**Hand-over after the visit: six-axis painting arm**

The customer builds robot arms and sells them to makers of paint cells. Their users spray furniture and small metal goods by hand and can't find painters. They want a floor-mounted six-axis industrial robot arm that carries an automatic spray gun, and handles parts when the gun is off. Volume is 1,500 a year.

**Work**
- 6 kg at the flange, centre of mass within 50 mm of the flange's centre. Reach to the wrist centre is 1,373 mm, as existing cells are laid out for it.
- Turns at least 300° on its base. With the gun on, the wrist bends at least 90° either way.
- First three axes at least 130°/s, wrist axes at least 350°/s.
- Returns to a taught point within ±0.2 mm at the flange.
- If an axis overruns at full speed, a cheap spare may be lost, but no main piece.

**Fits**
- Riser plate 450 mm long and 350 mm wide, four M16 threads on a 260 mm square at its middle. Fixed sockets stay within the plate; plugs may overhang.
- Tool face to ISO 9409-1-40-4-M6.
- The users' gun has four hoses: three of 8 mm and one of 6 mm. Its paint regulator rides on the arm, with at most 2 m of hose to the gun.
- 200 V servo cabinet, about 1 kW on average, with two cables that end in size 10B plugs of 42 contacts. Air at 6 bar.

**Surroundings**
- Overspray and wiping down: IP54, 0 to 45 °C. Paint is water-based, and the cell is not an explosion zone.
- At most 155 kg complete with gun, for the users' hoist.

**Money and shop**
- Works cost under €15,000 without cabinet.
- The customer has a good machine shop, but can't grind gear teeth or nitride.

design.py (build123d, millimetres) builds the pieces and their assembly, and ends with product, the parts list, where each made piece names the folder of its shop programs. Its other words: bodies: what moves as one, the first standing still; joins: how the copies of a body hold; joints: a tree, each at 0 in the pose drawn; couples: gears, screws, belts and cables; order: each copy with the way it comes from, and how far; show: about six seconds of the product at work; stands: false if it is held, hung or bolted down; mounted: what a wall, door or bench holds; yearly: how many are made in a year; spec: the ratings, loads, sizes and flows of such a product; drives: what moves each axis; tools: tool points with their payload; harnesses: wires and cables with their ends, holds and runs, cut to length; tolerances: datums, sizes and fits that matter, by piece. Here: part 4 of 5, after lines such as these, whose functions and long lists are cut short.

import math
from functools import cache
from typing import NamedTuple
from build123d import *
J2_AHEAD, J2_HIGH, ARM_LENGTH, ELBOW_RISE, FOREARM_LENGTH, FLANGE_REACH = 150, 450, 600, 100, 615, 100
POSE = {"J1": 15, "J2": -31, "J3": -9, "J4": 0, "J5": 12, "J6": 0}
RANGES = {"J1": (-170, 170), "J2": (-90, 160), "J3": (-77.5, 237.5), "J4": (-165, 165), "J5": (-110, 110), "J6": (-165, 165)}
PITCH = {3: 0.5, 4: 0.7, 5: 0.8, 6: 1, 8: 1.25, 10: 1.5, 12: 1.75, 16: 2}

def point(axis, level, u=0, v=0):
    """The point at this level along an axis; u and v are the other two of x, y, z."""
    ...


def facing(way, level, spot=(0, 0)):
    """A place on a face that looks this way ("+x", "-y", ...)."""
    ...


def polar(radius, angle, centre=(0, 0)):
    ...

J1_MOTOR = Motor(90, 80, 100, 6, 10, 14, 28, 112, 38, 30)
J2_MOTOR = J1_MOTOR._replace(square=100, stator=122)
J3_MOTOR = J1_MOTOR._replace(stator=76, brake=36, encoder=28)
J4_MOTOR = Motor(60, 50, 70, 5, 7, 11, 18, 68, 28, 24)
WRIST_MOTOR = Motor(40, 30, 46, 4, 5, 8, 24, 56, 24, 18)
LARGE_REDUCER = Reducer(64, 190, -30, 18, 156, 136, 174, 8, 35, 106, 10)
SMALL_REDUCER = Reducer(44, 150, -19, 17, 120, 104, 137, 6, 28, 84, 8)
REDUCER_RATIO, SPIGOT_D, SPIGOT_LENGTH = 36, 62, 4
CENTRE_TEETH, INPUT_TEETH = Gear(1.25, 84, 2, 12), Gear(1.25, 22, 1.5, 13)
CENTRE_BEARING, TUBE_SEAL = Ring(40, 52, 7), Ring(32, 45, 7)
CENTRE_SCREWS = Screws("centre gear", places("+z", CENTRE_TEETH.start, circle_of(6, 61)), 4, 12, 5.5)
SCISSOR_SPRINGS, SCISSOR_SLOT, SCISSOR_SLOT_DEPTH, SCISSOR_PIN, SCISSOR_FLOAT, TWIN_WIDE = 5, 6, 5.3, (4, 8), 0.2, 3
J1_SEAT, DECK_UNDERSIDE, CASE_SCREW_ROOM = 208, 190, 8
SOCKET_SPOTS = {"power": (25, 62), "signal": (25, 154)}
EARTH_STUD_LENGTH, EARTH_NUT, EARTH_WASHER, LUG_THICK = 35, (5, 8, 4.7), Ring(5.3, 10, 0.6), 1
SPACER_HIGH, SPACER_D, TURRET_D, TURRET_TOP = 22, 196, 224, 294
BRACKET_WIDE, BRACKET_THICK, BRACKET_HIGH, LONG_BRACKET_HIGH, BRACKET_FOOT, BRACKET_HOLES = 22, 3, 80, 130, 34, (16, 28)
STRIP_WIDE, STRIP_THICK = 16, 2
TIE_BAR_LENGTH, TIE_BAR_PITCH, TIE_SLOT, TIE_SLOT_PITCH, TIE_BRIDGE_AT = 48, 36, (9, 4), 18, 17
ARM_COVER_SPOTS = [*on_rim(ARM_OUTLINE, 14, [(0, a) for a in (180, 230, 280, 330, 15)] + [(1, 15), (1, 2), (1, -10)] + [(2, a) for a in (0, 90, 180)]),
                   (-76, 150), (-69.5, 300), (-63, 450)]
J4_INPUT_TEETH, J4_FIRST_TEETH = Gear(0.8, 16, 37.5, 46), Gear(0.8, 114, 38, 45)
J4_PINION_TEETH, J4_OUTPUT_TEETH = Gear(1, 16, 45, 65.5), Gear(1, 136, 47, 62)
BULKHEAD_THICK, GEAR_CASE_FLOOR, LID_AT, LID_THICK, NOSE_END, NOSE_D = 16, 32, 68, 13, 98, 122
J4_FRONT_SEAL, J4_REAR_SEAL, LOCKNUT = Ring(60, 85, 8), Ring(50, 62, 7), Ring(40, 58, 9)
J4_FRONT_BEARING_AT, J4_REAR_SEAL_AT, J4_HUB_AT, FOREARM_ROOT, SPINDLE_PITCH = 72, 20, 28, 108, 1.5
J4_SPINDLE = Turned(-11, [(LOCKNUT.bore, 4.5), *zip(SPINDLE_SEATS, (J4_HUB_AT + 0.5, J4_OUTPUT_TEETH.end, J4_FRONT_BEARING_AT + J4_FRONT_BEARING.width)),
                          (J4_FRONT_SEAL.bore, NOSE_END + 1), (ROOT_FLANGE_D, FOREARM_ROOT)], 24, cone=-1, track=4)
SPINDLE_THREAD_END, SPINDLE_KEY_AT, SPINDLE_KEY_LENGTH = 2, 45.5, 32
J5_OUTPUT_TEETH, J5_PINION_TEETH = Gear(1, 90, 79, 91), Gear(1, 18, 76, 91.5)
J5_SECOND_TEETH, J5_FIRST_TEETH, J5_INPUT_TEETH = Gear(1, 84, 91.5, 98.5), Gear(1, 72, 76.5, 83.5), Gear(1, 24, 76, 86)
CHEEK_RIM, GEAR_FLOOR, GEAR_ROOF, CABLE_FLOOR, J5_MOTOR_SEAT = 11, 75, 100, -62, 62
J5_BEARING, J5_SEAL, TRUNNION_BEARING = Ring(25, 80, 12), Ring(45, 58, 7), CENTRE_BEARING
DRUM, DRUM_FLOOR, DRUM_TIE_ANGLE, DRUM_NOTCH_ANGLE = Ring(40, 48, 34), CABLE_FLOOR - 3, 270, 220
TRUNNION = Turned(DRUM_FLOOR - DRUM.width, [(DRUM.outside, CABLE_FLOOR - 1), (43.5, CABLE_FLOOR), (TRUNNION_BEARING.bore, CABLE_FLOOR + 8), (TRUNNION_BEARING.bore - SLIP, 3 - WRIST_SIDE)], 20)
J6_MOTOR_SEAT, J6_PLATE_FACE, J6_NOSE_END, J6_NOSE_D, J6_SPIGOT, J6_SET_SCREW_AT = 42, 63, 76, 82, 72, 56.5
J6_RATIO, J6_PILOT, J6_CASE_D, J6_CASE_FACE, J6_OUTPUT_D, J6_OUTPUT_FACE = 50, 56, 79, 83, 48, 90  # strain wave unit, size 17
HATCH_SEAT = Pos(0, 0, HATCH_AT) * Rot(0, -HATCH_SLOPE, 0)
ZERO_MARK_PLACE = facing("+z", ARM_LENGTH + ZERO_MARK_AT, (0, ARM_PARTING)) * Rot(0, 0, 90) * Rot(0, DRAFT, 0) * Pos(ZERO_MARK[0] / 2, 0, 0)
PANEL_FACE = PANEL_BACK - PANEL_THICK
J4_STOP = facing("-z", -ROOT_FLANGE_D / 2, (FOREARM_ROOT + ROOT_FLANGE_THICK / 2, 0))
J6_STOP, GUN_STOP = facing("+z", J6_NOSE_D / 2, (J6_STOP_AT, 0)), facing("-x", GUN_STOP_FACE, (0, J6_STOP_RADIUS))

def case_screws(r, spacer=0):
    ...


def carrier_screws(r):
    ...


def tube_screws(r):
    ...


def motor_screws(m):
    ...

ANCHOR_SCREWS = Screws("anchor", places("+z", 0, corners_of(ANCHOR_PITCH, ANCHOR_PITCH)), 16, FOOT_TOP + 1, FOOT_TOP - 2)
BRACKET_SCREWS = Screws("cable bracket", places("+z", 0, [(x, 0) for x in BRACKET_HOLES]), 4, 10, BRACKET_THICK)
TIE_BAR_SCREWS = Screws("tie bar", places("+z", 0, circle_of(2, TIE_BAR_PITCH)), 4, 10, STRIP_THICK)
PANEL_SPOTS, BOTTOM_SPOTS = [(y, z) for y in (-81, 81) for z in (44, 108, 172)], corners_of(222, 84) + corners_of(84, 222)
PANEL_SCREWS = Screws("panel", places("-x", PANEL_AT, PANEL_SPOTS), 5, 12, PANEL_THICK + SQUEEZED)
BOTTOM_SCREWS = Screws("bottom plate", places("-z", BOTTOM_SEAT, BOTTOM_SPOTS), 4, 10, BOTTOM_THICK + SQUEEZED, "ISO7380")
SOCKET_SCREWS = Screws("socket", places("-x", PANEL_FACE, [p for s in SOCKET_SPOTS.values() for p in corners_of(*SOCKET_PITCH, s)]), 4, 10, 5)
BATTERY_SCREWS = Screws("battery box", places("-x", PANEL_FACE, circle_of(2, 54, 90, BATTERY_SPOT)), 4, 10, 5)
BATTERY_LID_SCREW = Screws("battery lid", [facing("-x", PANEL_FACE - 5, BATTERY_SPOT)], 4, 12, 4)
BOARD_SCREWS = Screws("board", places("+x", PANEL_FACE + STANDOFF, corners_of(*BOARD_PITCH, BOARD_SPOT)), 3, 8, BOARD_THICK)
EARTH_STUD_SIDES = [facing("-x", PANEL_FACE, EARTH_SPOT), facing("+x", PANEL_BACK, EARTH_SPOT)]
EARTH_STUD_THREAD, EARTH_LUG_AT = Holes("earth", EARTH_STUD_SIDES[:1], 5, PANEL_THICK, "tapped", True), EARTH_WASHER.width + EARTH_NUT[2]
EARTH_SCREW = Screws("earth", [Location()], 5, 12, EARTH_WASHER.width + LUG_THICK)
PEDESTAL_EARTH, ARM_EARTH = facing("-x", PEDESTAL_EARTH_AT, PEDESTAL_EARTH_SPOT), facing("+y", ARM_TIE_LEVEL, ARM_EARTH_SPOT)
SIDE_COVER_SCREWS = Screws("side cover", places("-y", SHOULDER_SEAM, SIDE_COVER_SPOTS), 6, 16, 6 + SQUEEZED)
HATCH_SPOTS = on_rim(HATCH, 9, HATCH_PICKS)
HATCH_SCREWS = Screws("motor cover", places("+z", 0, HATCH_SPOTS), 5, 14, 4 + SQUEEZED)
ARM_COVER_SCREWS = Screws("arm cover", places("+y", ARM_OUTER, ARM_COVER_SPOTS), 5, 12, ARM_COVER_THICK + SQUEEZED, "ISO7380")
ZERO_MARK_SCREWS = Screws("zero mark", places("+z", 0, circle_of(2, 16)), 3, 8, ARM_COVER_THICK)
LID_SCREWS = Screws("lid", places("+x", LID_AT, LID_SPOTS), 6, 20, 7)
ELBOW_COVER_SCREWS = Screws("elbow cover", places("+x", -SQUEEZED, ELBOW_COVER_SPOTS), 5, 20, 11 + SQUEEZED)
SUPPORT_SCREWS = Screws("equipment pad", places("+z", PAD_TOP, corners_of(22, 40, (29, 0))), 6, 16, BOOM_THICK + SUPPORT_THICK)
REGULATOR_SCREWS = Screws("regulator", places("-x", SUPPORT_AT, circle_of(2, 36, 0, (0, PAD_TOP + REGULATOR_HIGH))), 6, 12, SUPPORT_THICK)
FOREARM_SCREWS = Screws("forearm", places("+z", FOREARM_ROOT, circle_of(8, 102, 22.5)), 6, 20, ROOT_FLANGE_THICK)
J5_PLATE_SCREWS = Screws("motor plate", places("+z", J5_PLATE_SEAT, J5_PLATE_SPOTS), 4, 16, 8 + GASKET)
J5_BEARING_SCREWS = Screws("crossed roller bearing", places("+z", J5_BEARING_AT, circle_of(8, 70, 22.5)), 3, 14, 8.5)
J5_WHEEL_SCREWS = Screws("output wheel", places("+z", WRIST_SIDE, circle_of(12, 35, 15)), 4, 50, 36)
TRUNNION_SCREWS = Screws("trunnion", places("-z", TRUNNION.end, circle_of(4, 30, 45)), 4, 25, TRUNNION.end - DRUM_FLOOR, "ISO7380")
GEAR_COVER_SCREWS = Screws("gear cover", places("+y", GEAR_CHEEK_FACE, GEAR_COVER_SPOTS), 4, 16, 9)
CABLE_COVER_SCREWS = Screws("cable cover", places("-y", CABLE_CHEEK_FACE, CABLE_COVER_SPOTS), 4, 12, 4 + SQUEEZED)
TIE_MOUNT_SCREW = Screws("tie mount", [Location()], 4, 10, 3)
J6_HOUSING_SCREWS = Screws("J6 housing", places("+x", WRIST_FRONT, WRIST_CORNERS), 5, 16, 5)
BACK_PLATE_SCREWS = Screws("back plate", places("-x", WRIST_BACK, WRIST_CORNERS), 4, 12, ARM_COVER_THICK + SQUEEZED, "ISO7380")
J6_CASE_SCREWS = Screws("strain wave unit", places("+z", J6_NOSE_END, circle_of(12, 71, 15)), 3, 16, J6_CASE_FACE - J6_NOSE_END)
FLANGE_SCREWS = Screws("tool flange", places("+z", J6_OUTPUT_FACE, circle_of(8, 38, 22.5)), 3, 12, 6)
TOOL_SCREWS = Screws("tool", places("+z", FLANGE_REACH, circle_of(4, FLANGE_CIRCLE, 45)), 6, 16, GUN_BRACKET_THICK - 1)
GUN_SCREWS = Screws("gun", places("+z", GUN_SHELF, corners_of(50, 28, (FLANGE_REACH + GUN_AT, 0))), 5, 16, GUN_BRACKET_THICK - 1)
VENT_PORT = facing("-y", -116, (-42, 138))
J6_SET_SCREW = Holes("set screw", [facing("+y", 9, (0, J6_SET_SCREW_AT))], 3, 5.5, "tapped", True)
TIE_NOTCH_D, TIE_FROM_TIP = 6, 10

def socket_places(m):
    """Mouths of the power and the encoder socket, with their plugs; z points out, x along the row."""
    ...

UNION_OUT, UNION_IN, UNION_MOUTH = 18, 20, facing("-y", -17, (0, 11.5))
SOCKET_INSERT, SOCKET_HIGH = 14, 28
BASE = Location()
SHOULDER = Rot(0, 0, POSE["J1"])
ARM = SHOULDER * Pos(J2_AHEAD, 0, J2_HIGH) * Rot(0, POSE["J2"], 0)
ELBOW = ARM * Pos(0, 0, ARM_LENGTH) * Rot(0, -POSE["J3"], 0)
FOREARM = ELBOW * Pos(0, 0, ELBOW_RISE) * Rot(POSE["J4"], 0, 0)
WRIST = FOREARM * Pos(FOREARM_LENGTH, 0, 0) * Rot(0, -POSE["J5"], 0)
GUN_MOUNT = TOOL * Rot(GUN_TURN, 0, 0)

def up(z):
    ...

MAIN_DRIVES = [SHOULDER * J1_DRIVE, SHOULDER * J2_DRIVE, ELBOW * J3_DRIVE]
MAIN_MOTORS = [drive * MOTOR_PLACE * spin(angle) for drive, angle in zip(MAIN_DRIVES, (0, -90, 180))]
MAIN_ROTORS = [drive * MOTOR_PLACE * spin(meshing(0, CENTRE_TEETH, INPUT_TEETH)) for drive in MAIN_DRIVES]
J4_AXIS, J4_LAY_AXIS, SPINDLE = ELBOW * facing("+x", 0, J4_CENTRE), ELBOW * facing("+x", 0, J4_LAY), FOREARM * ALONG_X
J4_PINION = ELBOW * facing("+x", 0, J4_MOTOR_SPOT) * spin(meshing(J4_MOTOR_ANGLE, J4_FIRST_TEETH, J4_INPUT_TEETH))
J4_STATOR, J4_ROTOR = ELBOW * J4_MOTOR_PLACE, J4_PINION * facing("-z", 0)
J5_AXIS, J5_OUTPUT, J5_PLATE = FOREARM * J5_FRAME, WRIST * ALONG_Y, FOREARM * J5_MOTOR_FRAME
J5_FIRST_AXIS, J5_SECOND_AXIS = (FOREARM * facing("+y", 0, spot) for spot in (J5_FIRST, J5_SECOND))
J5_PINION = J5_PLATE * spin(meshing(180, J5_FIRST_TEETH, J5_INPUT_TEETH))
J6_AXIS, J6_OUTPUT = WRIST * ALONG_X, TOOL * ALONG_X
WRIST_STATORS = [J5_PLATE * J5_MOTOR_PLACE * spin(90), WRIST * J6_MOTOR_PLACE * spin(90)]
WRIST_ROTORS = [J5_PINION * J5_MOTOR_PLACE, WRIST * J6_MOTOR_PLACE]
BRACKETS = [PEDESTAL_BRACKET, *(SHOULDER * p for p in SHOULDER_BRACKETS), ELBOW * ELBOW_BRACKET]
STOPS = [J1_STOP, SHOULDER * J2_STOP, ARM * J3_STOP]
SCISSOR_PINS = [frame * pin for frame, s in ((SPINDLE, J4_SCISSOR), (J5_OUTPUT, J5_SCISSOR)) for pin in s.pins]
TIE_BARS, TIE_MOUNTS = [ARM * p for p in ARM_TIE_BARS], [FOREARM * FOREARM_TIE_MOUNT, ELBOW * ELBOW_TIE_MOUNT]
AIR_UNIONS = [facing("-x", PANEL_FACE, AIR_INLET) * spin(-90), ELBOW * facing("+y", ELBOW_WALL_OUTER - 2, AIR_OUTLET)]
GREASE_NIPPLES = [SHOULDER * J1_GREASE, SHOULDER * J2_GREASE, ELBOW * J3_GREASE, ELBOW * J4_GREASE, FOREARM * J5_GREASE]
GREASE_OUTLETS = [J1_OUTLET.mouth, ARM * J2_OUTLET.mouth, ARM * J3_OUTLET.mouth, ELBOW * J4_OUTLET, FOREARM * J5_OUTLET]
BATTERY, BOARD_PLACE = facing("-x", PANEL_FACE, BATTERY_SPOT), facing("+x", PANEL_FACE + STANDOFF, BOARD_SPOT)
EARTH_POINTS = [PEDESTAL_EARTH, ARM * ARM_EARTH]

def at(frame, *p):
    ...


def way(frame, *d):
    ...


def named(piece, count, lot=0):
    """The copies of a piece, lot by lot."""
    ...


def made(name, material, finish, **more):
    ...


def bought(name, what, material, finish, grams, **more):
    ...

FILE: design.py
def threads_of(*holes):
    return [{"male": False, "d": h.d, "pitch": PITCH[h.d], "from": at(p), "to": at(p, 0, 0, -h.depth)} for h in holes for p in h.places]


def thread(male, d, pitch, start, end):
    return [{"male": male, "d": d, "pitch": pitch, "from": [0, 0, start], "to": [0, 0, end]}]


def servo(name, what, *grams):
    looks = (("stator", "steel", "black paint"), ("rotor", "steel", "steel"), ("brake", "steel", "blackened steel"), ("encoder", "PBT-GF30", "#c0281e plastic"))
    return {f"{name} {part}": {"bought": what, "material": material, "finish": finish, "grams": g} for (part, material, finish), g in zip(looks, grams)}


def cycloidal(name, what, r, case, carrier):
    return {**bought(f"{name} case", what, "steel", "steel", case),
            **bought(f"{name} carrier", what, "steel", "blackened steel", carrier, threads=threads_of(carrier_screws(r).tapped(), tube_screws(r).tapped())),
            **bought(f"{name} input", what, "steel", "steel", 300, threads=threads_of(CENTRE_SCREWS.tapped()))}


def bearing(name, what, grams=0):
    if not grams:
        return {f"{name} {ring}": {"bought": what} for ring in ("inner", "outer")}
    return {**bought(f"{name} inner", what, "bearing steel 100Cr6", "steel", round(0.35 * grams)), **bought(f"{name} outer", what, "bearing steel 100Cr6", "steel", round(0.65 * grams))}


YELLOW, CAST_ALLOY, GEAR_STEEL = "#f2bc12 paint", "aluminium A356", "case-hardening steel 16MnCr5"
SCREW_PIECES = {
    "Panel screw": PANEL_SCREWS, "Socket screw": SOCKET_SCREWS, "Battery box screw": BATTERY_SCREWS, "Battery lid screw": BATTERY_LID_SCREW,
    "Earth screw": EARTH_SCREW, "Board screw": BOARD_SCREWS, "Side cover screw": SIDE_COVER_SCREWS, "Motor cover screw": HATCH_SCREWS,
    "J1 case screw": case_screws(LARGE_REDUCER, SPACER_HIGH), "J2 case screw": case_screws(LARGE_REDUCER), "J3 case screw": case_screws(SMALL_REDUCER),
    "Main carrier screw": carrier_screws(LARGE_REDUCER), "J3 carrier screw": carrier_screws(SMALL_REDUCER), "Tube screw": tube_screws(LARGE_REDUCER),
    "Centre gear screw with thread lock": CENTRE_SCREWS, "Main motor screw": motor_screws(J1_MOTOR), "Bottom plate screw": BOTTOM_SCREWS, "Cable bracket screw": BRACKET_SCREWS,
    "Tie bar screw": TIE_BAR_SCREWS, "Arm cover screw": ARM_COVER_SCREWS, "Elbow cover screw": ELBOW_COVER_SCREWS, "Lid screw": LID_SCREWS,
    "J4 motor screw": motor_screws(J4_MOTOR), "Forearm screw with thread lock": FOREARM_SCREWS, "Gear cover screw": GEAR_COVER_SCREWS, "Cable cover screw": CABLE_COVER_SCREWS,
    "Tie mount screw": TIE_MOUNT_SCREW, "Wrist motor screw": motor_screws(WRIST_MOTOR), "Motor plate screw": J5_PLATE_SCREWS, "Output wheel screw with thread lock": J5_WHEEL_SCREWS,
    "J5 bearing screw": J5_BEARING_SCREWS, "Trunnion screw": TRUNNION_SCREWS, "Back plate screw with thread lock": BACK_PLATE_SCREWS, "J6 housing screw": J6_HOUSING_SCREWS,
    "J6 case screw": J6_CASE_SCREWS, "Flange screw": FLANGE_SCREWS, "Tool screw": TOOL_SCREWS, "Gun screw": GUN_SCREWS, "Support screw with thread lock": SUPPORT_SCREWS,
    "Regulator screw with thread lock": REGULATOR_SCREWS, "Zero mark screw": ZERO_MARK_SCREWS}
HIGH_TENSILE, BRIGHT = ("reducer case", "reducer carrier", "forearm", "output wheel"), ("tool", "gun", "earth", "side cover")
PIECES = {
    **made("Pedestal", "cast iron", YELLOW),
    **{k: v for name in ("Shoulder", "Side cover", "Motor cover", "Lower arm", "Elbow housing", "Elbow cover", "Gear lid", "Forearm", "Gear cover", "Cable cover", "Wrist body")
       for k, v in made(name, CAST_ALLOY, YELLOW).items()},
    **{k: v for name in ("Centre gear", "Input pinion", "J4 input pinion", "J4 first wheel", "J4 layshaft", "J4 output wheel", "J5 input pinion", "J5 first wheel",
                         "J5 layshaft", "J5 second wheel", "J5 output wheel", "J4 scissor gear", "J5 scissor gear") for k, v in made(name, GEAR_STEEL, "steel").items()},
    **{k: v for name in ("Long cable tube", "Short cable tube", "J4 sleeve", "J5 seal ring", "Trunnion") for k, v in made(name, "steel C45", "steel").items()},
    **made("J4 spindle", "steel C45", YELLOW, threads=thread(True, LOCKNUT.bore, SPINDLE_PITCH, J4_SPINDLE.start, SPINDLE_THREAD_END)),
    **made("J1 spacer", "steel C45", "blackened steel"), **made("Tool flange", "steel C45", "blackened steel"),
    **made("J5 motor plate", "aluminium 6061-T6", "aluminium"), **made("J6 housing", "aluminium 6061-T6", "black anodised"),
    **made("Gun bracket", CAST_ALLOY, "aluminium"), **made("Hose support", "aluminium 5052-H32", "aluminium"), **made("Hose boom", "aluminium 5052-H32", "aluminium"),
    **made("Arm cover", "aluminium 5052-H32", YELLOW), **made("Wrist back plate", "aluminium 5052-H32", YELLOW),
    **made("Connector panel", "mild steel S235", "black paint"), **made("Cable bracket", "structural steel S355", "zinc steel"), **made("Tie bar", "steel DC01", "zinc steel"),
    **made("Zero mark", "aluminium 5052-H32", "black anodised"), **made("Backup board", "FR4", "green"),
    **made("Long cable bracket", "structural steel S355", "zinc steel"), **made("Bottom plate", "steel DC01", "zinc steel"), **made("Index plate", "aluminium 5052-H32", "aluminium"),
    **made("Stop pin", "structural steel S355", YELLOW), **made("Wrist stop pin", "structural steel S355", "zinc steel"), **made("Scissor spring", "spring steel", "steel"),
    **{k: v for name in ("Gear cover gasket", "Motor plate gasket") for k, v in made(name, "card", "dark grey").items()},
    **{k: v for name in ("Bottom", "Panel", "Side cover", "Motor cover", "Arm cover", "Elbow cover", "Cable cover", "Back plate")
       for k, v in made(f"{name} gasket", "rubber NBR", "black rubber").items()},
    **{name: {"bought": f"{s.standard} M{s.size}x{s.length}" + " class 12.9" * (s.name in HIGH_TENSILE), **({"finish": "zinc steel"} if s.name in BRIGHT else {})}
       for name, s in SCREW_PIECES.items()},
    **{name: {"bought": what} for name, what in {
        "Anchor washer": "ISO7089 M16", "Backup cell": "CELL AA", "Earth stud": f"ROD M5x{EARTH_STUD_LENGTH}", "Earth nut": "ISO4032 M5", "Standoff": "STANDOFF M3x8", "Air union nut": "ISO4035 M12x1",
        "Main reducer O ring": "ORING 158x2", "J3 reducer O ring": "ORING 122x2", "Motor O ring": "ORING 82x2", "Set screw with thread lock": "ISO4026 M4x5",
        "Tube O ring": "ORING 32x2", "Grease O ring": "ORING 10x2", "J4 motor O ring": "ORING 52x2", "Wrist motor O ring": "ORING 32x2", "J6 case O ring": "ORING 58x2", "J6 set screw with thread lock": "ISO4026 M3x5",
        "Lid dowel": "ISO2338 6x16", "Gear cover dowel": "ISO2338 4x12", "Tool pin": "ISO2338 6x12", "J6 housing O ring": "ORING 72x2"}.items()},
    **servo("J1 motor", "AC servo motor 200 V 1.3 kW 3.5 N m, up to 4000 rpm, 90 mm flange, with shaft seal, brake 8 N m and absolute encoder", 2900, 1300, 800, 200),
    **servo("J2 motor", "AC servo motor 200 V 1.5 kW 4.8 N m, up to 4000 rpm, 100 mm flange, with shaft seal, brake 8 N m and absolute encoder", 3700, 1650, 950, 200),
    **servo("J3 motor", "AC servo motor 200 V 750 W 1.8 N m, up to 4000 rpm, 90 mm flange, with shaft seal, brake 3 N m and absolute encoder", 2100, 850, 700, 200),
    **servo("J4 motor", "AC servo motor 200 V 400 W 1 N m, up to 5000 rpm, 60 mm flange, with shaft seal, brake 1.3 N m and absolute encoder", 900, 350, 300, 80),
    **servo("Wrist motor", "AC servo motor 200 V 200 W 0.38 N m, up to 5000 rpm, 40 mm flange, with shaft seal, brake 0.4 N m and absolute encoder", 380, 140, 120, 40),
    **cycloidal("Main reducer", "hollow cycloidal reducer size 50, ratio 36, 490 N m, with angular contact main bearings and seal", LARGE_REDUCER, 3500, 6000),
    **cycloidal("J3 reducer", "hollow cycloidal reducer size 20, ratio 36, 196 N m, with angular contact main bearings and seal", SMALL_REDUCER, 1650, 2100),
    **{k: v for name, finish, grams, holes in (("Circular spline", "blackened steel", 290, ()), ("Flexspline", "steel", 230, (FLANGE_SCREWS.tapped(),)), ("Wave generator", "steel", 110, (J6_SET_SCREW,)))
       for k, v in bought(name, "strain wave reducer size 17, ratio 50, with crossed roller bearing and seal", "steel", finish, grams, threads=threads_of(*holes)).items()},
    **bearing("Bearing 6000", "BEARING 6000"), **bearing("Bearing 608", "BEARING 608"), **bearing("Bearing 688", "BEARING 688"),
    **bearing("Bearing 6808", "sealed ball bearing 6808, 40 x 52 x 7", 33), **bearing("Bearing 7008", "sealed angular contact ball bearing 7008, 40 x 68 x 15", 190),
    **bearing("Bearing 7010", "angular contact ball bearing 7010, 50 x 80 x 16", 260), **bearing("Crossed roller bearing", "crossed roller bearing 25 x 80 x 12 with mounting holes", 380),
    **{k: v for name, s in (("Tube seal", TUBE_SEAL), ("J4 rear seal", J4_REAR_SEAL), ("J4 front seal", J4_FRONT_SEAL), ("J5 seal", J5_SEAL))
       for k, v in bought(name, f"radial shaft lip seal {s.bore} x {s.outside} x {s.width} NBR", "rubber NBR", "black rubber", round(s.outside / 4)).items()},
    **bought("Main motor key", "parallel key DIN 6885 A 5x5x20", "steel C45", "steel", 4), **bought("Wrist motor key", "parallel key DIN 6885 A 2x2x14", "steel C45", "steel", 0.4),
    **bought("Spindle key", "parallel key DIN 6885 A 12x8x32", "steel C45", "steel", 22), **bought("J4 motor key", "parallel key DIN 6885 A 4x4x12", "steel C45", "steel", 1.4),
    **bought("J5 stop pin", "hardened dowel pin ISO 8734 8x16", "steel", "steel", 6), **bought("J6 stop pin", "hardened dowel pin ISO 8734 8x20", "steel", "steel", 8), **bought("Scissor pin", "coiled spring pin ISO 8748 4x8", "spring steel", "blackened steel", 0.5),
    **bought("Reducer outlet plug", "taper screw plug M8, with thread sealant", "steel", "zinc steel", 3, threads=thread(True, 8, 1.25, 0, -8)),
    **bought("Grease dowel", "hollow dowel 8 x 6 x 10", "steel", "steel", 2), **bought("Drive pin", "coiled spring pin ISO 8750 6x20", "spring steel", "blackened steel", 3),
    **bought("Tube bush", "push-in cable bush for a 25 mm hole", "PA6", "white plastic", 2), **bought("Trunnion bush", "push-in cable bush for a 20 mm hole", "PA6", "white plastic", 1),
    **bought("Elbow cover seal strip", "self-adhesive closed-cell NBR sponge strip 4.5 x 1.5, cut to length", "foam", "black rubber", 1),
    **bought("Locknut", "self-locking bearing locknut M40x1.5", "steel", "steel", 85, threads=thread(False, LOCKNUT.bore, SPINDLE_PITCH, 0, -LOCKNUT.width)),
    **bought("Grease nipple", "grease nipple DIN 71412 A M8", "steel", "zinc steel", 5, threads=thread(True, 8, 1.25, 0, -5.5)),
    **bought("Anchor screw", "socket cap anchor screw M16, class 12.9, zinc flake coated", "steel", "zinc steel", 115, threads=thread(True, 16, PITCH[16], 0, -ANCHOR_SCREWS.length)),
    **bought("Grease outlet plug", "screw plug M8 with captive seal", "steel", "zinc steel", 4, threads=thread(True, 8, 1.25, 0, -8)),
    **bought("Preload shim", "shim ring DIN 988 40x50x0.5", "steel", "steel", 3), **bought("Earth washer", "toothed lock washer DIN 6797 A 5.3", "spring steel", "zinc steel", 0.2),
    **bought("Vent plug", "breather plug M10", "brass", "brass", 10, threads=thread(True, 10, 1.5, 0, -8)),
    **bought("Air union", "push-in bulkhead elbow union 4 mm, M12x1", "brass", "nickel", 22, threads=thread(True, 12, 1, 0, -16)),
    **bought("Stop buffer", "urethane buffer sleeve 16 x 22 x 18, 90 Shore A", "rubber", "#c98f1c plastic", 4),
    **bought("Hole cap", "blanking plug 18 mm", "rubber NBR", "black rubber", 2), **bought("Tie mount", "cable tie mount, screw fixed", "PA6", "white plastic", 1),
    **bought("Power socket", "heavy-duty bulkhead connector size 10B, 42 crimp contacts, 250 V 10 A", "aluminium", "grey paint", 190),
    **bought("Signal socket", "heavy-duty bulkhead connector size 10B, coded, 42 gold crimp contacts", "aluminium", "grey paint", 190),
    **bought("Battery box", "panel battery holder for 4 AA cells in series, with contact springs and leads", "ABS", "black plastic", 40,
             threads=threads_of(BATTERY_LID_SCREW._replace(places=[up(BATTERY_SCREWS.grip)]).tapped())),
    **bought("Battery lid", "contact lid of the battery holder", "ABS", "black plastic", 8),
    **{k: v for name, material, finish, grams, holes in (("Spray gun", "aluminium", "#5bb8d8 anodised", 330, ()), ("Spray gun cylinder", "aluminium", "black anodised", 160, ()),
                                                         ("Spray gun manifold", "aluminium", "aluminium", 260, (GUN_SCREWS.tapped(),)))
       for k, v in bought(name, "automatic air spray gun on a circulating manifold; trigger air lifts its needle", material, finish, grams, threads=threads_of(*holes)).items()},
    **bought("Paint regulator", "air-piloted paint pressure regulator", "aluminium", "aluminium", 800, threads=threads_of(REGULATOR_SCREWS.tapped()))}


def housed(motor, n=1):
    return [f"{motor} {part}-{n}" for part in ("stator", "brake", "encoder")]


def rings(name, n=1):
    return [f"{name} inner-{n}", f"{name} outer-{n}"]


# J1 to J3: reducer, the number of its copy, cable tube, carrier screws
MAIN_JOINTS = [("Main reducer", 1, "Long cable tube-1", named("Main carrier screw", 8)), ("Main reducer", 2, "Long cable tube-2", named("Main carrier screw", 8, 1)),
               ("J3 reducer", 1, "Short cable tube-1", named("J3 carrier screw", 8))]
BRACKET_COPIES = ["Long cable bracket-1", "Cable bracket-1", "Long cable bracket-2", "Cable bracket-2"]
GUN = ["Spray gun-1", "Spray gun cylinder-1", "Spray gun manifold-1"]


def case_side(k):
    reducer, n, *_ = MAIN_JOINTS[k]
    return [*housed(f"J{k + 1} motor"), f"{reducer} case-{n}", f"{reducer} O ring-{n}", *named(f"J{k + 1} case screw", 12), *named("Main motor screw", 4, k),
            *(f"{piece}-{k + 1}" for piece in ("Tube seal", "Bearing 6808 outer", "Motor O ring", "Grease nipple"))]


def stop(k):
    return [f"Stop pin-{k + 1}", f"Stop buffer-{k + 1}"]


def bracket(k):
    return [BRACKET_COPIES[k], *named("Cable bracket screw", 2, k)]


def scissor(k):
    return [f"J{k + 4} scissor gear-1", *named("Scissor pin", SCISSOR_SPRINGS, k), *named("Scissor spring", SCISSOR_SPRINGS, k)]


def carrier_side(k):
    reducer, n, tube, screws = MAIN_JOINTS[k]
    return [f"{reducer} carrier-{n}", tube, *screws, *named("Tube screw", 4, k), *named("Tube bush", 2, k),
            *(f"{piece}-{k + 1}" for piece in ("Tube O ring", "Grease dowel", "Grease O ring", "Reducer outlet plug"))]


def with_screws(piece, k):
    return [f"{piece}-{k + 1}", *named(f"{piece} screw", 2, k)]


BODIES = {
    "pedestal": ["Pedestal-1", *carrier_side(0)],
    "shoulder": ["Shoulder-1", "J1 spacer-1", "Main reducer O ring-3", *case_side(0), *case_side(1), "Side cover-1", *named("Side cover screw", 5), "Motor cover-1", *named("Motor cover screw", len(HATCH_SPOTS)),
                 "Side cover gasket-1", "Motor cover gasket-1", *stop(1), *bracket(1), *bracket(2)],
    "lower arm": ["Lower arm-1", *carrier_side(1), *carrier_side(2), "Arm cover-1", *named("Arm cover screw", len(ARM_COVER_SPOTS)), *named("Hole cap", 2),
                  *with_screws("Tie bar", 0), *with_screws("Tie bar", 1), *with_screws("Zero mark", 0), "Earth screw-2", "Earth washer-6", "Arm cover gasket-1", *stop(2)],
    "elbow": ["Elbow housing-1", *case_side(2), "Elbow cover-1", *named("Elbow cover screw", 4), "Gear lid-1", *named("Lid screw", 7), *named("Lid dowel", 2),
              "Elbow cover gasket-1", "Elbow cover seal strip-1", "J4 motor O ring-1", "Grease outlet plug-1", "Bearing 688 outer-3",
              *housed("J4 motor"), *named("J4 motor screw", 4), *named("Bearing 6000 outer", 2), "Bearing 7008 outer-1", "Bearing 7010 outer-1", "J4 rear seal-1",
              "J4 front seal-1", "Grease nipple-4", *bracket(3), "Tie mount-2", "Tie mount screw-2", "Air union-2",
              "Air union nut-2", "Hose boom-1", "Hose support-1", *named("Support screw with thread lock", 4), "Paint regulator-1", *named("Regulator screw with thread lock", 2)],
    "forearm": ["Forearm-1", "J4 spindle-1", "J4 output wheel-1", "Spindle key-1", "J4 sleeve-1", "Locknut-1", *named("Forearm screw with thread lock", 8), "Bearing 7008 inner-1",
                "Bearing 7010 inner-1", "Gear cover-1", *named("Gear cover screw", 7), *named("Gear cover dowel", 2), "Cable cover-1", *named("Cable cover screw", 5),
                "Tie mount-1", "Tie mount screw-1", *housed("Wrist motor"), *named("Wrist motor screw", 4), "J5 motor plate-1", *named("Motor plate screw", 4),
                *named("Bearing 688 outer", 2), *named("Bearing 608 outer", 2), "Crossed roller bearing outer-1", *named("J5 bearing screw", 8), "J5 seal-1",
                "Bearing 6808 outer-4", "Grease nipple-5", "Grease outlet plug-2", "Gear cover gasket-1", "Motor plate gasket-1", "Wrist motor O ring-1", "Preload shim-1",
                *scissor(0), "Cable cover gasket-1", "J5 stop pin-1", "Wrist stop pin-1", "Index plate-1"],
    "wrist": ["Wrist body-1", "J5 output wheel-1", *named("Output wheel screw with thread lock", 12), *named("Drive pin", 2), "Crossed roller bearing inner-1", "J5 seal ring-1", "Trunnion-1", *named("Trunnion screw", 4),
              "Bearing 6808 inner-4", "Wrist back plate-1", *named("Back plate screw with thread lock", 4), "J6 housing-1", *named("J6 housing screw", 4), *housed("Wrist motor", 2),
              *named("Wrist motor screw", 4, 1), "Circular spline-1", *named("J6 case screw", 12), "J6 case O ring-1", "Wrist motor O ring-2", "Set screw with thread lock-6",
              *scissor(1), "Trunnion bush-1", "Back plate gasket-1", "J6 housing O ring-1", "J6 stop pin-1", "Index plate-2"],
    "flange": ["Tool flange-1", "Flexspline-1", *named("Flange screw", 8), "Tool pin-1", "Gun bracket-1", "Wrist stop pin-2", *named("Tool screw", 4), *GUN, *named("Gun screw", 4)],
    **{f"J{k + 1} centre gear": [f"Centre gear-{k + 1}", f"{reducer} input-{n}", f"Bearing 6808 inner-{k + 1}", *named("Centre gear screw with thread lock", 6, k)]
       for k, (reducer, n, *_) in enumerate(MAIN_JOINTS)},
    **{f"J{j} rotor": [f"J{j} motor rotor-1", *(f"{piece}-{j}" for piece in ("Input pinion", "Main motor key", "Set screw with thread lock"))] for j in (1, 2, 3)},
    "J4 layshaft": ["J4 layshaft-1", "J4 first wheel-1", *named("Bearing 6000 inner", 2)],
    "J4 rotor": ["J4 motor rotor-1", "J4 input pinion-1", "J4 motor key-1", "Set screw with thread lock-4", "Bearing 688 inner-3"],
    "J5 second shaft": ["J5 layshaft-2", "J5 second wheel-1", *named("Bearing 608 inner", 2)],
    "J5 first shaft": ["J5 layshaft-1", "J5 first wheel-1", *named("Bearing 688 inner", 2)],
    "J5 rotor": ["Wrist motor rotor-1", "J5 input pinion-1", "Wrist motor key-1", "Set screw with thread lock-5"],
    "J6 rotor": ["Wrist motor rotor-2", "Wave generator-1", "Wrist motor key-2", "J6 set screw with thread lock-1"]}

# bearing, its shaft, its housing
SEATS = [("Bearing 6808", 1, "Centre gear-1", "Shoulder-1"), ("Bearing 6808", 2, "Centre gear-2", "Shoulder-1"), ("Bearing 6808", 3, "Centre gear-3", "Elbow housing-1"),
         ("Bearing 6808", 4, "Trunnion-1", "Forearm-1"), ("Bearing 6000", 1, "J4 layshaft-1", "Elbow housing-1"), ("Bearing 6000", 2, "J4 layshaft-1", "Gear lid-1"),
         ("Bearing 7008", 1, "J4 spindle-1", "Elbow housing-1"), ("Bearing 7010", 1, "J4 spindle-1", "Gear lid-1"),
         ("Bearing 688", 1, "J5 layshaft-1", "Forearm-1"), ("Bearing 688", 2, "J5 layshaft-1", "Gear cover-1"), ("Bearing 688", 3, "J4 input pinion-1", "Gear lid-1"),
         ("Bearing 608", 1, "J5 layshaft-2", "Forearm-1"), ("Bearing 608", 2, "J5 layshaft-2", "Gear cover-1")]
# The layshafts and the J4 pinion enter their bearings blind: each casting is warmed to 100 C with its bearings, and the journals go in by hand
# Lip seals, dowels, spring pins, bushes and standoffs are drawn at their nominal size, without the oversize they are sold with
PRESSED = [*(pair for name, n, shaft, housing in SEATS for pair in zip(rings(name, n), (shaft, housing))),
           ("Tube seal-1", "Shoulder-1"), ("Tube seal-2", "Shoulder-1"), ("Tube seal-3", "Elbow housing-1"), ("J4 rear seal-1", "Elbow housing-1"),
           ("J4 front seal-1", "Gear lid-1"), ("J5 seal-1", "Forearm-1"), ("J4 first wheel-1", "J4 layshaft-1"), ("J5 first wheel-1", "J5 layshaft-1"),
           ("J5 second wheel-1", "J5 layshaft-2"), ("Tool pin-1", "Tool flange-1"), ("J4 output wheel-1", "J4 spindle-1"), ("J5 stop pin-1", "Forearm-1"),
           ("Wrist stop pin-1", "Forearm-1"), ("Wrist stop pin-2", "Gun bracket-1"), ("J6 stop pin-1", "J6 housing-1"),
           *zip(named("Stop pin", 3), ("Pedestal-1", "Shoulder-1", "Lower arm-1")), *zip(named("Stop buffer", 3), named("Stop pin", 3)),
           *((bush, tube) for k, (_, _, tube, _) in enumerate(MAIN_JOINTS) for bush in named("Tube bush", 2, k)), ("Trunnion bush-1", "Trunnion-1"),
           *((f"Grease dowel-{k + 1}", f"{reducer} carrier-{n}") for k, (reducer, n, *_) in enumerate(MAIN_JOINTS)),
           *((pin, piece) for pin in named("Drive pin", 2) for piece in ("J5 output wheel-1", "Wrist body-1")),
           *((pin, f"J{k + 4} scissor gear-1") for k in (0, 1) for pin in named("Scissor pin", SCISSOR_SPRINGS, k)),
           *((copy, "Connector panel-1") for copy in named("Standoff", 4)), *((copy, "Lower arm-1") for copy in named("Hole cap", 2)),
           *((copy, "Elbow housing-1") for copy in named("Lid dowel", 2)), *((copy, "Forearm-1") for copy in named("Gear cover dowel", 2))]

GLUED = [("Index plate-1", "Forearm-1"), ("Index plate-2", "J6 housing-1"), ("Elbow cover seal strip-1", "Elbow cover-1")]


def axis_joint(name, on, moves, frame, *axis):
    return {"name": name, "type": "hinge", "on": on, "moves": moves, "at": at(frame), "axis": way(frame, *axis), "range": [end - POSE[name] for end in RANGES[name]]}


def shaft_joint(name, on, frame):
    return {"name": name, "type": "hinge", "on": on, "moves": name, "at": at(frame), "axis": way(frame)}


def geared(follows, drive, pinion, wheel, *between):
    return {"follows": follows, "drive": drive, "ratio": -wheel.teeth / pinion.teeth, "between": list(between)}


JOINTS = [
    axis_joint("J1", "pedestal", "shoulder", up(J1_SEAT + 20), 0, 0, 1), axis_joint("J2", "shoulder", "lower arm", ARM, 0, 1, 0),
    axis_joint("J3", "lower arm", "elbow", ELBOW, 0, -1, 0), axis_joint("J4", "elbow", "forearm", FOREARM, 1, 0, 0),
    axis_joint("J5", "forearm", "wrist", WRIST, 0, -1, 0), axis_joint("J6", "wrist", "flange", WRIST * Pos(FLANGE_REACH, 0, 0), 1, 0, 0),
    *(shaft_joint(f"J{k + 1} {shaft}", link, frames[k]) for k, link in enumerate(("shoulder", "shoulder", "elbow")) for shaft, frames in (("centre gear", MAIN_DRIVES), ("rotor", MAIN_ROTORS))),
    shaft_joint("J4 layshaft", "elbow", J4_LAY_AXIS * up(GEAR_CASE_FLOOR)), shaft_joint("J4 rotor", "elbow", J4_PINION),
    shaft_joint("J5 second shaft", "forearm", J5_SECOND_AXIS * up(GEAR_FLOOR)), shaft_joint("J5 first shaft", "forearm", J5_FIRST_AXIS * up(GEAR_FLOOR)),
    shaft_joint("J5 rotor", "forearm", J5_PINION * up(J5_MOTOR_SEAT)), shaft_joint("J6 rotor", "wrist", J6_AXIS * up(J6_MOTOR_SEAT))]
COUPLES = [
    *({"follows": f"J{k + 1} centre gear", "drive": f"J{k + 1}", "ratio": -REDUCER_RATIO, "between": [f"{reducer} input-{n}", f"{reducer} carrier-{n}"], "unit": True}
      for k, (reducer, n, *_) in enumerate(MAIN_JOINTS)),
    *(geared(f"J{n} rotor", f"J{n} centre gear", INPUT_TEETH, CENTRE_TEETH, f"Input pinion-{n}", f"Centre gear-{n}") for n in (1, 2, 3)),
    geared("J4 layshaft", "J4", J4_PINION_TEETH, J4_OUTPUT_TEETH, "J4 layshaft-1", "J4 output wheel-1"),
    geared("J4 rotor", "J4 layshaft", J4_INPUT_TEETH, J4_FIRST_TEETH, "J4 input pinion-1", "J4 first wheel-1"),
    {**geared("J5 second shaft", "J5", J5_PINION_TEETH, J5_OUTPUT_TEETH, "J5 layshaft-2", "J5 output wheel-1"), "ratio": J5_OUTPUT_TEETH.teeth / J5_PINION_TEETH.teeth},
    geared("J5 first shaft", "J5 second shaft", J5_PINION_TEETH, J5_SECOND_TEETH, "J5 layshaft-1", "J5 second wheel-1"),
    geared("J5 rotor", "J5 first shaft", J5_INPUT_TEETH, J5_FIRST_TEETH, "J5 input pinion-1", "J5 first wheel-1"),
    {"follows": "J6 rotor", "drive": "J6", "ratio": -J6_RATIO, "between": ["Wave generator-1", "Flexspline-1"], "unit": True}]
# motor, its copy, rated and peak N m at the joint, degrees a second
DRIVES = [("J1 motor", 1, 410, 1000, 150), ("J2 motor", 1, 490, 1000, 160), ("J3 motor", 1, 196, 490, 170),
          ("J4 motor", 1, 45, 100, 400), ("Wrist motor", 1, 23, 55, 400), ("Wrist motor", 2, 13, 34, 520)]


# ---------------------------------------------------------------- order of assembly
def put(copies, frame=None, *d, travel=60):
    step = {"put": [copies] if isinstance(copies, str) else copies}
    return step if frame is None else {**step, "from": way(frame, *d), "travel": travel}


def group(name, *steps):
    return {"group": name, "steps": list(steps)}


def fit(piece, screws, frame, *d, travel=60):
    return [put(piece, frame, *d, travel=travel), put(screws, frame, *d, travel=travel)]


BACK = (0, 0, -1)


def main_drive_steps(k):
    """Dowel and bearing are pressed on the bench, and the housing is warmed so that the bearing slides in. The J1 motor's screws take a 300 mm key, through the hatch."""
    reducer, n, tube, _ = MAIN_JOINTS[k]
    drive, rotor, j = MAIN_DRIVES[k], MAIN_ROTORS[k], k + 1
    return [
        put(f"Tube seal-{j}", drive, *BACK, travel=90),
        group(f"J{j} reducer", put([f"{reducer} {part}-{n}" for part in ("case", "carrier", "input")]), put(f"Grease dowel-{j}", drive, *BACK),
              group(f"J{j} centre gear", put(f"Centre gear-{j}"), put(rings("Bearing 6808", j), drive)),
              *fit(f"@J{j} centre gear", named("Centre gear screw with thread lock", 6, k), drive),
              put(f"{reducer} O ring-{n}", drive), *[put("J1 spacer-1", drive), put("Main reducer O ring-3", drive)] * (k == 0)),
        *fit(f"@J{j} reducer", named(f"J{j} case screw", 12), drive, *BACK, travel=100), put(f"Tube O ring-{j}", drive, *BACK),
        group(f"J{j} tube", put(tube), put(f"Tube bush-{2 * j - 1}", drive, *BACK), put(f"Tube bush-{2 * j}", drive)),
        *fit(f"@J{j} tube", named("Tube screw", 4, k), drive, *BACK, travel=120),
        group(f"J{j} motor", put([*housed(f"J{j} motor"), f"J{j} motor rotor-1"]), put(f"Main motor key-{j}", rotor, 1, 0, 0, travel=70),
              put(f"Input pinion-{j}", rotor, *BACK), put(f"Set screw with thread lock-{j}", rotor, -1, 0, 0, travel=70), put(f"Motor O ring-{j}", rotor, *BACK)),
        *fit(f"@J{j} motor", named("Main motor screw", 4, k), drive, travel=290), put(f"Grease nipple-{j}", GREASE_NIPPLES[k]), put(f"Grease O ring-{j}", drive, *BACK)]


def bracket_steps(k, travel=220):
    return fit(BRACKET_COPIES[k], named("Cable bracket screw", 2, k), BRACKETS[k], travel=travel)


def tie_bar_steps(k):
    return fit(f"Tie bar-{k + 1}", named("Tie bar screw", 2, k), TIE_BARS[k])


def outlet_step(k):
    return put(f"Reducer outlet plug-{k + 1}", GREASE_OUTLETS[k])


def earth_steps(k):
    return fit(f"Earth washer-{k + 5}", f"Earth screw-{k + 1}", EARTH_POINTS[k])


def earth_stud_steps(k):
    return [put(f"Earth {piece}-{2 * k + n}", EARTH_STUD_SIDES[k]) for n in (1, 2) for piece in ("washer", "nut")]


def stop_steps(k):
    return [put(copy, STOPS[k], travel=100) for copy in stop(k)]


def scissor_group(k):
    toward = SCISSOR_PINS[k * SCISSOR_SPRINGS]
    return group(f"J{k + 4} wheel", group(f"J{k + 4} twin", put(f"J{k + 4} scissor gear-1"), put(named("Scissor pin", SCISSOR_SPRINGS, k), toward, *BACK)),
                 put(f"J{k + 4} output wheel-1"), put(named("Scissor spring", SCISSOR_SPRINGS, k), toward), put(f"@J{k + 4} twin", toward),
                 *[put(named("Drive pin", 2), toward)] * k)


ORDER = [
    group("shoulder", put("Shoulder-1"), *bracket_steps(1), *bracket_steps(2), *main_drive_steps(0), *main_drive_steps(1), *stop_steps(1)),
    group("waist", put("Pedestal-1"), *bracket_steps(0), put("Vent plug-1", VENT_PORT), outlet_step(0), *earth_steps(0), *stop_steps(0),
          put("@shoulder", BASE), put(named("Main carrier screw", 8), BASE, *BACK, travel=240),
          put("Bottom gasket-1", BASE, *BACK), *fit("Bottom plate-1", named("Bottom plate screw", len(BOTTOM_SPOTS)), BASE, *BACK)),
    put("@waist"), *fit(named("Anchor washer", 4), named("Anchor screw", 4), BASE, travel=220),
    group("lower arm", put("Lower arm-1"), outlet_step(1), outlet_step(2)),
    *fit("@lower arm", named("Main carrier screw", 8, 1), ARM, 0, 1, 0, travel=120), *tie_bar_steps(0), *tie_bar_steps(1), put(named("Hole cap", 2), ARM, 0, -1, 0),
    *earth_steps(1), *fit("Zero mark-1", named("Zero mark screw", 2), ARM * ZERO_MARK_PLACE), *stop_steps(2), scissor_group(0), scissor_group(1),
    group("J5 motor", put([*housed("Wrist motor"), "Wrist motor rotor-1"]), put("Wrist motor key-1", J5_PINION, 1, 0, 0), put("J5 input pinion-1", J5_PINION),
          put("Set screw with thread lock-5", J5_PINION, -1, 0, 0), put("Wrist motor O ring-1", J5_AXIS), put("J5 motor plate-1", J5_AXIS),
          put(named("Wrist motor screw", 4), J5_AXIS, *BACK, travel=120)),
    group("wrist body", put("Wrist body-1"), put("Back plate gasket-1", J6_AXIS, *BACK), *fit("Wrist back plate-1", named("Back plate screw with thread lock", 4), J6_AXIS, *BACK)),
    group("J5 first shaft", put("J5 layshaft-1"), put("J5 first wheel-1", J5_AXIS, *BACK)),
    group("J5 second shaft", put("J5 layshaft-2"), put("J5 second wheel-1", J5_AXIS)),
    group("gear cover", put("Gear cover-1"), put(rings("Bearing 688", 2), J5_AXIS, *BACK), put(rings("Bearing 608", 2), J5_AXIS, *BACK), put(["Grease nipple-5", "Grease outlet plug-2"], J5_AXIS)),
    group("J4 layshaft", put("J4 layshaft-1"), put("J4 first wheel-1", J4_AXIS, *BACK)),
    group("gear lid", put("Gear lid-1"), put(rings("Bearing 7010"), J4_AXIS), put("J4 front seal-1", J4_AXIS), put(rings("Bearing 6000", 2), J4_AXIS, *BACK), put(rings("Bearing 688", 3), J4_AXIS, *BACK),
          put(["Grease nipple-4", "Grease outlet plug-1"], J4_AXIS)),

    group("trunnion", put("Trunnion-1"), put(rings("Bearing 6808", 4), J5_AXIS)),
    group("forearm", put("Forearm-1"), put("Wrist stop pin-1", FOREARM * J4_STOP), put("J5 seal-1", J5_AXIS), put("@wrist body", J6_AXIS, travel=170),
          *fit("@trunnion", named("Trunnion screw", 4), J5_AXIS, *BACK), put("Trunnion bush-1", J5_AXIS, *BACK), put("J5 stop pin-1", J5_AXIS, *BACK), put("J5 seal ring-1", J5_AXIS),
          *fit(rings("Crossed roller bearing"), named("J5 bearing screw", 8), J5_AXIS), put(rings("Bearing 688"), J5_AXIS), put(rings("Bearing 608"), J5_AXIS),
          *fit("@J5 wheel", named("Output wheel screw with thread lock", 12), J5_AXIS),
          put("Motor plate gasket-1", J5_AXIS), *fit("@J5 motor", named("Motor plate screw", 4), J5_AXIS, travel=150),
          put("@J5 first shaft", J5_AXIS), put("@J5 second shaft", J5_AXIS), put(named("Gear cover dowel", 2), J5_AXIS),
          put("Gear cover gasket-1", J5_AXIS), *fit("@gear cover", named("Gear cover screw", 7), J5_AXIS),
          *fit("Tie mount-1", "Tie mount screw-1", J5_AXIS, *BACK)),
    group("J4 spindle", put("J4 spindle-1"), put("@gear lid", J4_AXIS, *BACK, travel=130),
          put("Spindle key-1", SPINDLE, 1, 0, 0, travel=100), put("@J4 wheel", J4_AXIS, *BACK, travel=100), put("J4 sleeve-1", J4_AXIS, *BACK, travel=70),
          put("@J4 layshaft", J4_AXIS, *BACK, travel=100)),
    group("J4 motor", put([*housed("J4 motor"), "J4 motor rotor-1"]), put("J4 motor key-1", J4_PINION, 1, 0, 0), put("J4 input pinion-1", J4_AXIS),
          put("Set screw with thread lock-4", J4_PINION, -1, 0, 0), put("J4 motor O ring-1", J4_AXIS)),
    group("elbow", put("Elbow housing-1"), *fit("Tie mount-2", "Tie mount screw-2", TIE_MOUNTS[1], travel=150), put("Air union-2", AIR_UNIONS[1]), put("Air union nut-2", AIR_UNIONS[1], *BACK),
          put("J4 rear seal-1", J4_AXIS, *BACK, travel=180), put(rings("Bearing 6000"), J4_AXIS), put(named("Lid dowel", 2), J4_AXIS),
          *fit("@J4 spindle", named("Lid screw", 7), J4_AXIS, travel=120),
          put("Preload shim-1", J4_AXIS, *BACK, travel=180), put(rings("Bearing 7008"), J4_AXIS, *BACK, travel=180),
          put("Locknut-1", J4_AXIS, *BACK, travel=150), put("@forearm", J4_AXIS),
          *({"put": named("Forearm screw with thread lock", 4, lot), "path": [way(FOREARM, 60, 0, 0), way(FOREARM, 0, 0, high)]} for lot, high in enumerate((120, -220))),
          *bracket_steps(3), *fit("@J4 motor", named("J4 motor screw", 4), J4_AXIS, *BACK, travel=200),
          *main_drive_steps(2)),
    put("@elbow", ARM, 0, -1, 0), put(named("J3 carrier screw", 8), ARM, 0, 1, 0, travel=100),
    group("tool flange", put("Tool flange-1"), put("Tool pin-1", J6_AXIS)),
    group("J6 drive", put("J6 housing-1"), put("J6 stop pin-1", WRIST * J6_STOP), put("J6 housing O ring-1", J6_AXIS, *BACK),
          group("J6 motor", put([*housed("Wrist motor", 2), "Wrist motor rotor-2"]), put("Wrist motor key-2", WRIST_ROTORS[1], 1, 0, 0), put("Wrist motor O ring-2", J6_AXIS)),
          group("J6 reducer", put(["Circular spline-1", "Flexspline-1", "Wave generator-1"]), put("J6 case O ring-1", J6_AXIS, *BACK)),
          *fit("@J6 motor", named("Wrist motor screw", 4, 1), J6_AXIS, *BACK, travel=120), *fit("@J6 reducer", named("J6 case screw", 12), J6_AXIS),
          put("J6 set screw with thread lock-1", WRIST), put("Set screw with thread lock-6", WRIST), *fit("@tool flange", named("Flange screw", 8), J6_AXIS)),
    *fit("@J6 drive", named("J6 housing screw", 4), J6_AXIS, travel=130),
    group("panel", put("Connector panel-1"), put(named("Standoff", 4), BATTERY), *fit(["Power socket-1", "Signal socket-1"], named("Socket screw", 8), BATTERY),
          *fit("Battery box-1", named("Battery box screw", 2), BATTERY, travel=90), put(["Earth stud-1", "Air union-1"], BATTERY), put("Air union nut-1", BOARD_PLACE),
          *earth_stud_steps(0), *earth_stud_steps(1), *fit("Backup board-1", named("Board screw", 4), BOARD_PLACE)),
    put("Panel gasket-1", BATTERY), *fit("@panel", named("Panel screw", 6), BATTERY), put(named("Backup cell", 4), BATTERY, travel=80), *fit("Battery lid-1", "Battery lid screw-1", BATTERY),
    put("Side cover gasket-1", ARM, 0, -1, 0), *fit("Side cover-1", named("Side cover screw", 5), ARM, 0, -1, 0),
    put("Motor cover gasket-1", SHOULDER * HATCH_SEAT), *fit("Motor cover-1", named("Motor cover screw", len(HATCH_SPOTS)), SHOULDER * HATCH_SEAT),
    put("Arm cover gasket-1", ARM, 0, 1, 0), *fit("Arm cover-1", named("Arm cover screw", len(ARM_COVER_SPOTS)), ARM, 0, 1, 0),
    group("elbow cover", put("Elbow cover-1"), put("Elbow cover seal strip-1", ELBOW, 0, 1, 0)),
    put("Elbow cover gasket-1", J4_AXIS, *BACK, travel=150), put("@elbow cover", J4_AXIS, *BACK, travel=150), put(named("Elbow cover screw", 4), J4_AXIS),
    put("Cable cover gasket-1", J5_AXIS, *BACK), *fit("Cable cover-1", named("Cable cover screw", 5), J5_AXIS, *BACK), put(named("Index plate", 2), J6_AXIS),
    group("gun bracket", put("Gun bracket-1"), put("Wrist stop pin-2", GUN_MOUNT * GUN_STOP)),
    *fit("@gun bracket", named("Tool screw", 4), J6_AXIS), put(GUN, GUN_MOUNT, *BACK), put(named("Gun screw", 4), GUN_MOUNT),
    put("Hose boom-1", ELBOW), *fit("Hose support-1", named("Support screw with thread lock", 4), ELBOW, travel=130), put("Paint regulator-1", J4_AXIS), put(named("Regulator screw with thread lock", 2), J4_AXIS, *BACK)]


# ---------------------------------------------------------------- wiring
# The cabinet is left out. Its rails come in at the two sockets on the pedestal:
#   200 V three-phase, one channel of the servo amplifier for each motor; its contactors open on an emergency stop: power socket
#   24 V, 3 A, one brake output for each motor; a brake closes when its output drops: power socket
#   5 V, 0.9 A, and a serial input for each encoder: signal socket
#   6 V, 0.3 mA, from the four cells through the fuse of the backup board to each encoder, and back to the board
# Each motor has a plug of six wires (U, V, W, earth, brake pair), each encoder a plug of another family, with a screened data pair; its supply
# and battery pairs are loose wires, so that nothing thicker than the data pair is twisted in a joint.
# The forearm has a harness of its own, which plugs in under the elbow cover. Ties are closed with each axis in the middle of its range.
# The connector panel, the pedestal and the lower arm, which carry no motor, each have an earth wire of their own.
# motor, its copy, its sizes, its frame, phase wire, phase amps, brake amps
SERVOS = [("J1 motor", 1, J1_MOTOR, MAIN_MOTORS[0], "AWG18", 5.5, 0.7), ("J2 motor", 1, J2_MOTOR, MAIN_MOTORS[1], "AWG16", 7.5, 0.7),
          ("J3 motor", 1, J3_MOTOR, MAIN_MOTORS[2], "AWG20", 3.4, 0.5), ("J4 motor", 1, J4_MOTOR, J4_STATOR, "AWG22", 2, 0.35),
          ("Wrist motor", 1, WRIST_MOTOR, WRIST_STATORS[0], "AWG24", 1.1, 0.3), ("Wrist motor", 2, WRIST_MOTOR, WRIST_STATORS[1], "AWG24", 1.1, 0.3)]


def end(copy, by, place, **more):
    return {"on": copy, "by": by, "at": at(place), "out": way(place), "row": way(place, 1, 0, 0), **more}


def tie(copy, frame, spot, along):
    return {"tie": copy, "at": at(frame, *spot), "along": way(frame, *along)}


def via(frame, *spots):
    return [at(frame, *spot) for spot in spots]


def round_j5(radius, angle, level):
    return point("y", level, *polar(radius, angle))


def braided(*run):
    """Braid keeps the wires from chafing where they twist in a hollow shaft."""
    return {"via": list(run), "cover": "braid"}


def sleeved(*run):
    return {"via": list(run), "cover": "sleeve"}


# The harness is drawn out of the wrist's front, plugged and tied to the J6 motor, and pulled back as the drive goes in.
BEFORE_J6_GOES_IN = {"after": "Flange screw-8"}


def servo_ends(axes):
    ends = {}
    for j in axes:
        motor, n, m, frame, *_ = SERVOS[j - 1]
        for name, part, (place, plug) in zip(("motor", "encoder"), ("stator", "encoder"), socket_places(m)):
            ends[f"J{j} {name}"] = end(f"{motor} {part}-{n}", plug, frame * place, keyed="marker sleeve with the axis's number", **(BEFORE_J6_GOES_IN if j == 6 else {}))
    return ends


def motor_wires(j, source, first, sink, last=1):
    """From six pins of one plug to six of another; first and last: the lowest pin of each."""
    *_, size, amps, brake = SERVOS[j - 1]
    cores = [(f"J{j}_U", size, "red", amps), (f"J{j}_V", size, "white", amps), (f"J{j}_W", size, "black", amps), ("PE", size, "green-yellow", 0),
             (f"J{j}_BRAKE", "AWG24", "orange", brake), ("BRAKE_RETURN", "AWG24", "blue", brake)]
    return [[net, f"{source}.{first + k}", f"{sink}.{last + k}", f"{gauge} PTFE 600 V {colour}", load] for k, (net, gauge, colour, load) in enumerate(cores)]


def battery_pair(j, source, first, sink, last=1):
    return [[net, f"{source}.{first + k}", f"{sink}.{last + 5 + k}", f"AWG26 PTFE {colour}", 0.001] for k, (net, colour) in enumerate(((f"BAT{j}", "violet"), ("GND", "black")))]


def supply_pair(source, first, sink, last=1):
    return [[net, f"{source}.{first + k}", f"{sink}.{last + k}", f"AWG26 PTFE {colour}", 0.15] for k, (net, colour) in enumerate((("+5V", "red"), ("GND", "black")))]


def data_pair(j, source, first, sink, last=1):
    cores = [(f"J{j}_DATA_P", "white", 0.01), (f"J{j}_DATA_N", "green", 0.01), ("SCREEN", "screen", 0)]
    return {"kind": "2x0.14 screened twisted pair torsion robot cable", "d": 2.8, "from": source, "to": sink,
            "cores": [[net, str(first + k), str(last + k), colour, amps] for k, (net, colour, amps) in enumerate(cores, 2)]}


def motor_sink(j):
    """The plug and pin at which the arm's harness ends for a motor; likewise for an encoder."""
    return (f"J{j} motor", 1) if j < 5 else ("wrist power", 6 * j - 29)


def encoder_sink(j):
    return (f"J{j} encoder", 1) if j < 5 else ("wrist signal", 7 * j - 34)


def bracket_tie(k, offset, along):
    high = LONG_BRACKET_HIGH if BRACKET_COPIES[k].startswith("Long") else BRACKET_HIGH
    return tie(BRACKET_COPIES[k], BRACKETS[k], (-offset, 0, high - TIE_FROM_TIP), along)


AXES = range(1, 7)
ELBOW_PLUGS = {name: (plug, ELBOW * Plane((-7, -12, z), (0, 0, 1), (0, -1, 0)).location) for name, plug, z in (("wrist power", "Micro-Fit 2x6", 37), ("wrist signal", "DF11 2x7", 58))}
ARM_HARNESS = {
    "name": "Arm", "after": "J3 carrier screw-8",
    "ends": {
        **{name: end("Connector panel-1", "heavy-duty 42", facing("+x", PANEL_FACE + SOCKET_INSERT, spot), drawn=f"{name.title()} socket-1", amps=10, keyed="coding pins")
           for name, spot in SOCKET_SPOTS.items()},
        "board": {"board": "Backup board-1", "ref": "J2"},
        "earth": {"on": "Earth stud-1", "by": "ring M5", "at": at(EARTH_STUD_SIDES[1], 0, 0, EARTH_LUG_AT), "out": [0, 1, 0], "row": [1, 0, 0]},
        "pedestal earth": {"on": "Earth screw-1", "by": "ring M5", "at": at(PEDESTAL_EARTH, 0, 0, EARTH_WASHER.width), "out": [0, 0.8, 0.6], "row": [-1, 0, 0]},
        "arm earth": {"on": "Earth screw-2", "by": "ring M5", "at": at(ARM * ARM_EARTH, 0, 0, EARTH_WASHER.width), "out": way(ARM, 0.28, 0, -0.96), "row": way(ARM, 0, 1, 0)},
        "air in": end("Air union-1", "fitting", AIR_UNIONS[0] * facing("-z", -UNION_IN)), "air out": end("Air union-2", "fitting", AIR_UNIONS[1] * facing("-z", -UNION_IN)),
        **{name: end("Elbow housing-1", plug, place, mates=f"Forearm.{name}") for name, (plug, place) in ELBOW_PLUGS.items()}, **servo_ends(AXES[:4])},
    "holds": {
        "fan": {"at": [-62, 0, 42], "along": [0.7, 0, -0.7]},
        "foot": bracket_tie(0, 9, (0, 0, 1)), "waist": bracket_tie(1, -9 - BRACKET_THICK, (0, -1, 0)), "shoulder": bracket_tie(2, 7.5, (0, 0, 1)),
        **{name: tie(f"Tie bar-{k + 1}", TIE_BARS[k], (0, 0, STRIP_THICK + 6.5), (0, 1, 0)) for k, name in enumerate(("arm foot", "arm head"))},
        "elbow": tie("Tie mount-2", TIE_MOUNTS[1], (0, -TIE_BRIDGE_AT, 12.5), (1, 0, 0)),
        "hood": {"at": at(ELBOW, -14, -62, 64), "along": way(ELBOW, 0, 1, 0)}},
    "runs": [
        ["power", 120, "fan"], ["signal", 175, "fan"], ["board", 140, "fan"], ["air in", 135, "fan"], ["earth", 95, [-150, -22, 58], [-135, 5, 60], "power"],
        ["pedestal earth", 128, [-141, -32, 75], [-105, -12, 70], "fan"],
        ["fan", 115, [-25, 0, 24], [4, 0, 40], "foot"],
        braided("foot", 372, *via(BASE, (0, 0, 195), (0, 0, 250)), *via(SHOULDER, (0, 0, 305)), "waist"),
        sleeved("waist", 230, *via(SHOULDER, (0, -25, 470), (-15, -72, 470), (-60, -90, 468), (-95, -65, 468)), "J1 motor"),
        sleeved("waist", 178, *via(SHOULDER, (0, -25, 460), (-10, -64, 460), (-35, -78, 463), (-56, -58, 467)), "J1 encoder"),
        sleeved("waist", 225, *via(SHOULDER, (2, -28, 472), (2, -110, 474), (12, -155, 481)), "J2 motor"),
        sleeved("waist", 230, *via(SHOULDER, (2, -28, 468), (0, -110, 455), (14, -158, 442)), "J2 encoder"),
        {"via": ["waist", 370, *via(SHOULDER, (12, -18, 482), (45, -60, 511), (105, -100, 512), (152, -150, 503), (160, -165, 470), (158, -145, 452)), "shoulder"], "cover": "ties"},
        braided("shoulder", 500, *via(SHOULDER, (J2_AHEAD, 0, J2_HIGH)), *via(ARM, (0, 55, 0), (0, 110, 0), (0, 148, 18), (-5, 162, 70)), "arm foot"),
        ["arm earth", 118, "arm foot"], {"via": ["arm foot", 148, "arm head"], "cover": "ties"},
        braided("arm head", 530, *via(ARM, (-5, 168, 500), (-3, 168, 550), (0, 160, 584)), *via(ELBOW, (0, 125, 0), (0, 80, 0), (0, 35, 0), (-6, -50, -4), (-11, -98, -2)), "elbow"),
        sleeved("elbow", 95, *via(ELBOW, (-15, -110, 60), (-28, -96, 72), (-35, -86, 54)), "J3 motor"),
        sleeved("elbow", 149, *via(ELBOW, (-19, -114, 64), (-48, -108, 84), (-73, -88, 62)), "J3 encoder"),
        sleeved("elbow", 170, *via(ELBOW, (-20, -116, 58), (-60, -110, 62), (-100, -75, 62), (-108, -64, 80)), "J4 motor"),
        sleeved("elbow", 169, *via(ELBOW, (-24, -118, 60), (-62, -120, 60), (-98, -104, 58), (-108, -92, 78)), "J4 encoder"),
        ["elbow", 72, *via(ELBOW, (-12, -106, 52), (-14, -86, 64)), "hood"],
        ["hood", 155, *via(ELBOW, (-48, -15, 84), (-70, 25, 102)), "air out"],
        ["hood", 54, "wrist power"], ["hood", 48, "wrist signal"]],
    "wires": [*(wire for j in AXES for wire in motor_wires(j, "power", 6 * j - 5, *motor_sink(j)) + battery_pair(j, "board", 2 * j - 1, *encoder_sink(j))),
              *(wire for j in AXES for wire in supply_pair("signal", 5 * j - 4, *encoder_sink(j))),
              ["PE", "power.42", "earth.1", "1.5 mm2 green-yellow"], ["PE", "power.41", "arm earth.1", "AWG18 PTFE 600 V green-yellow"],
              ["PE", "power.40", "pedestal earth.1", "1.5 mm2 green-yellow"],
              ["BAT_SENSE", "board.13", "signal.31", "AWG26 PTFE grey", 0.001], ["GND", "board.14", "signal.32", "AWG26 PTFE black", 0.001]],
    "cables": [*(data_pair(j, "signal", 5 * j - 4, *encoder_sink(j)) for j in AXES), {"kind": "PU hose 4x2.5", "d": 4, "from": "air in", "to": "air out"}]}
# At J5 the lead lies in two and a half loose turns round the drum, which open and close with the wrist. It is tied to the drum, and nothing moves beyond that tie.
DRUM_TIE_AT = TRUNNION.start + 10
J5_COIL = [round_j5(33, DRUM_TIE_ANGLE + 60 * k, DRUM_TIE_AT + 1.2 * k) for k in range(15, 0, -1)]
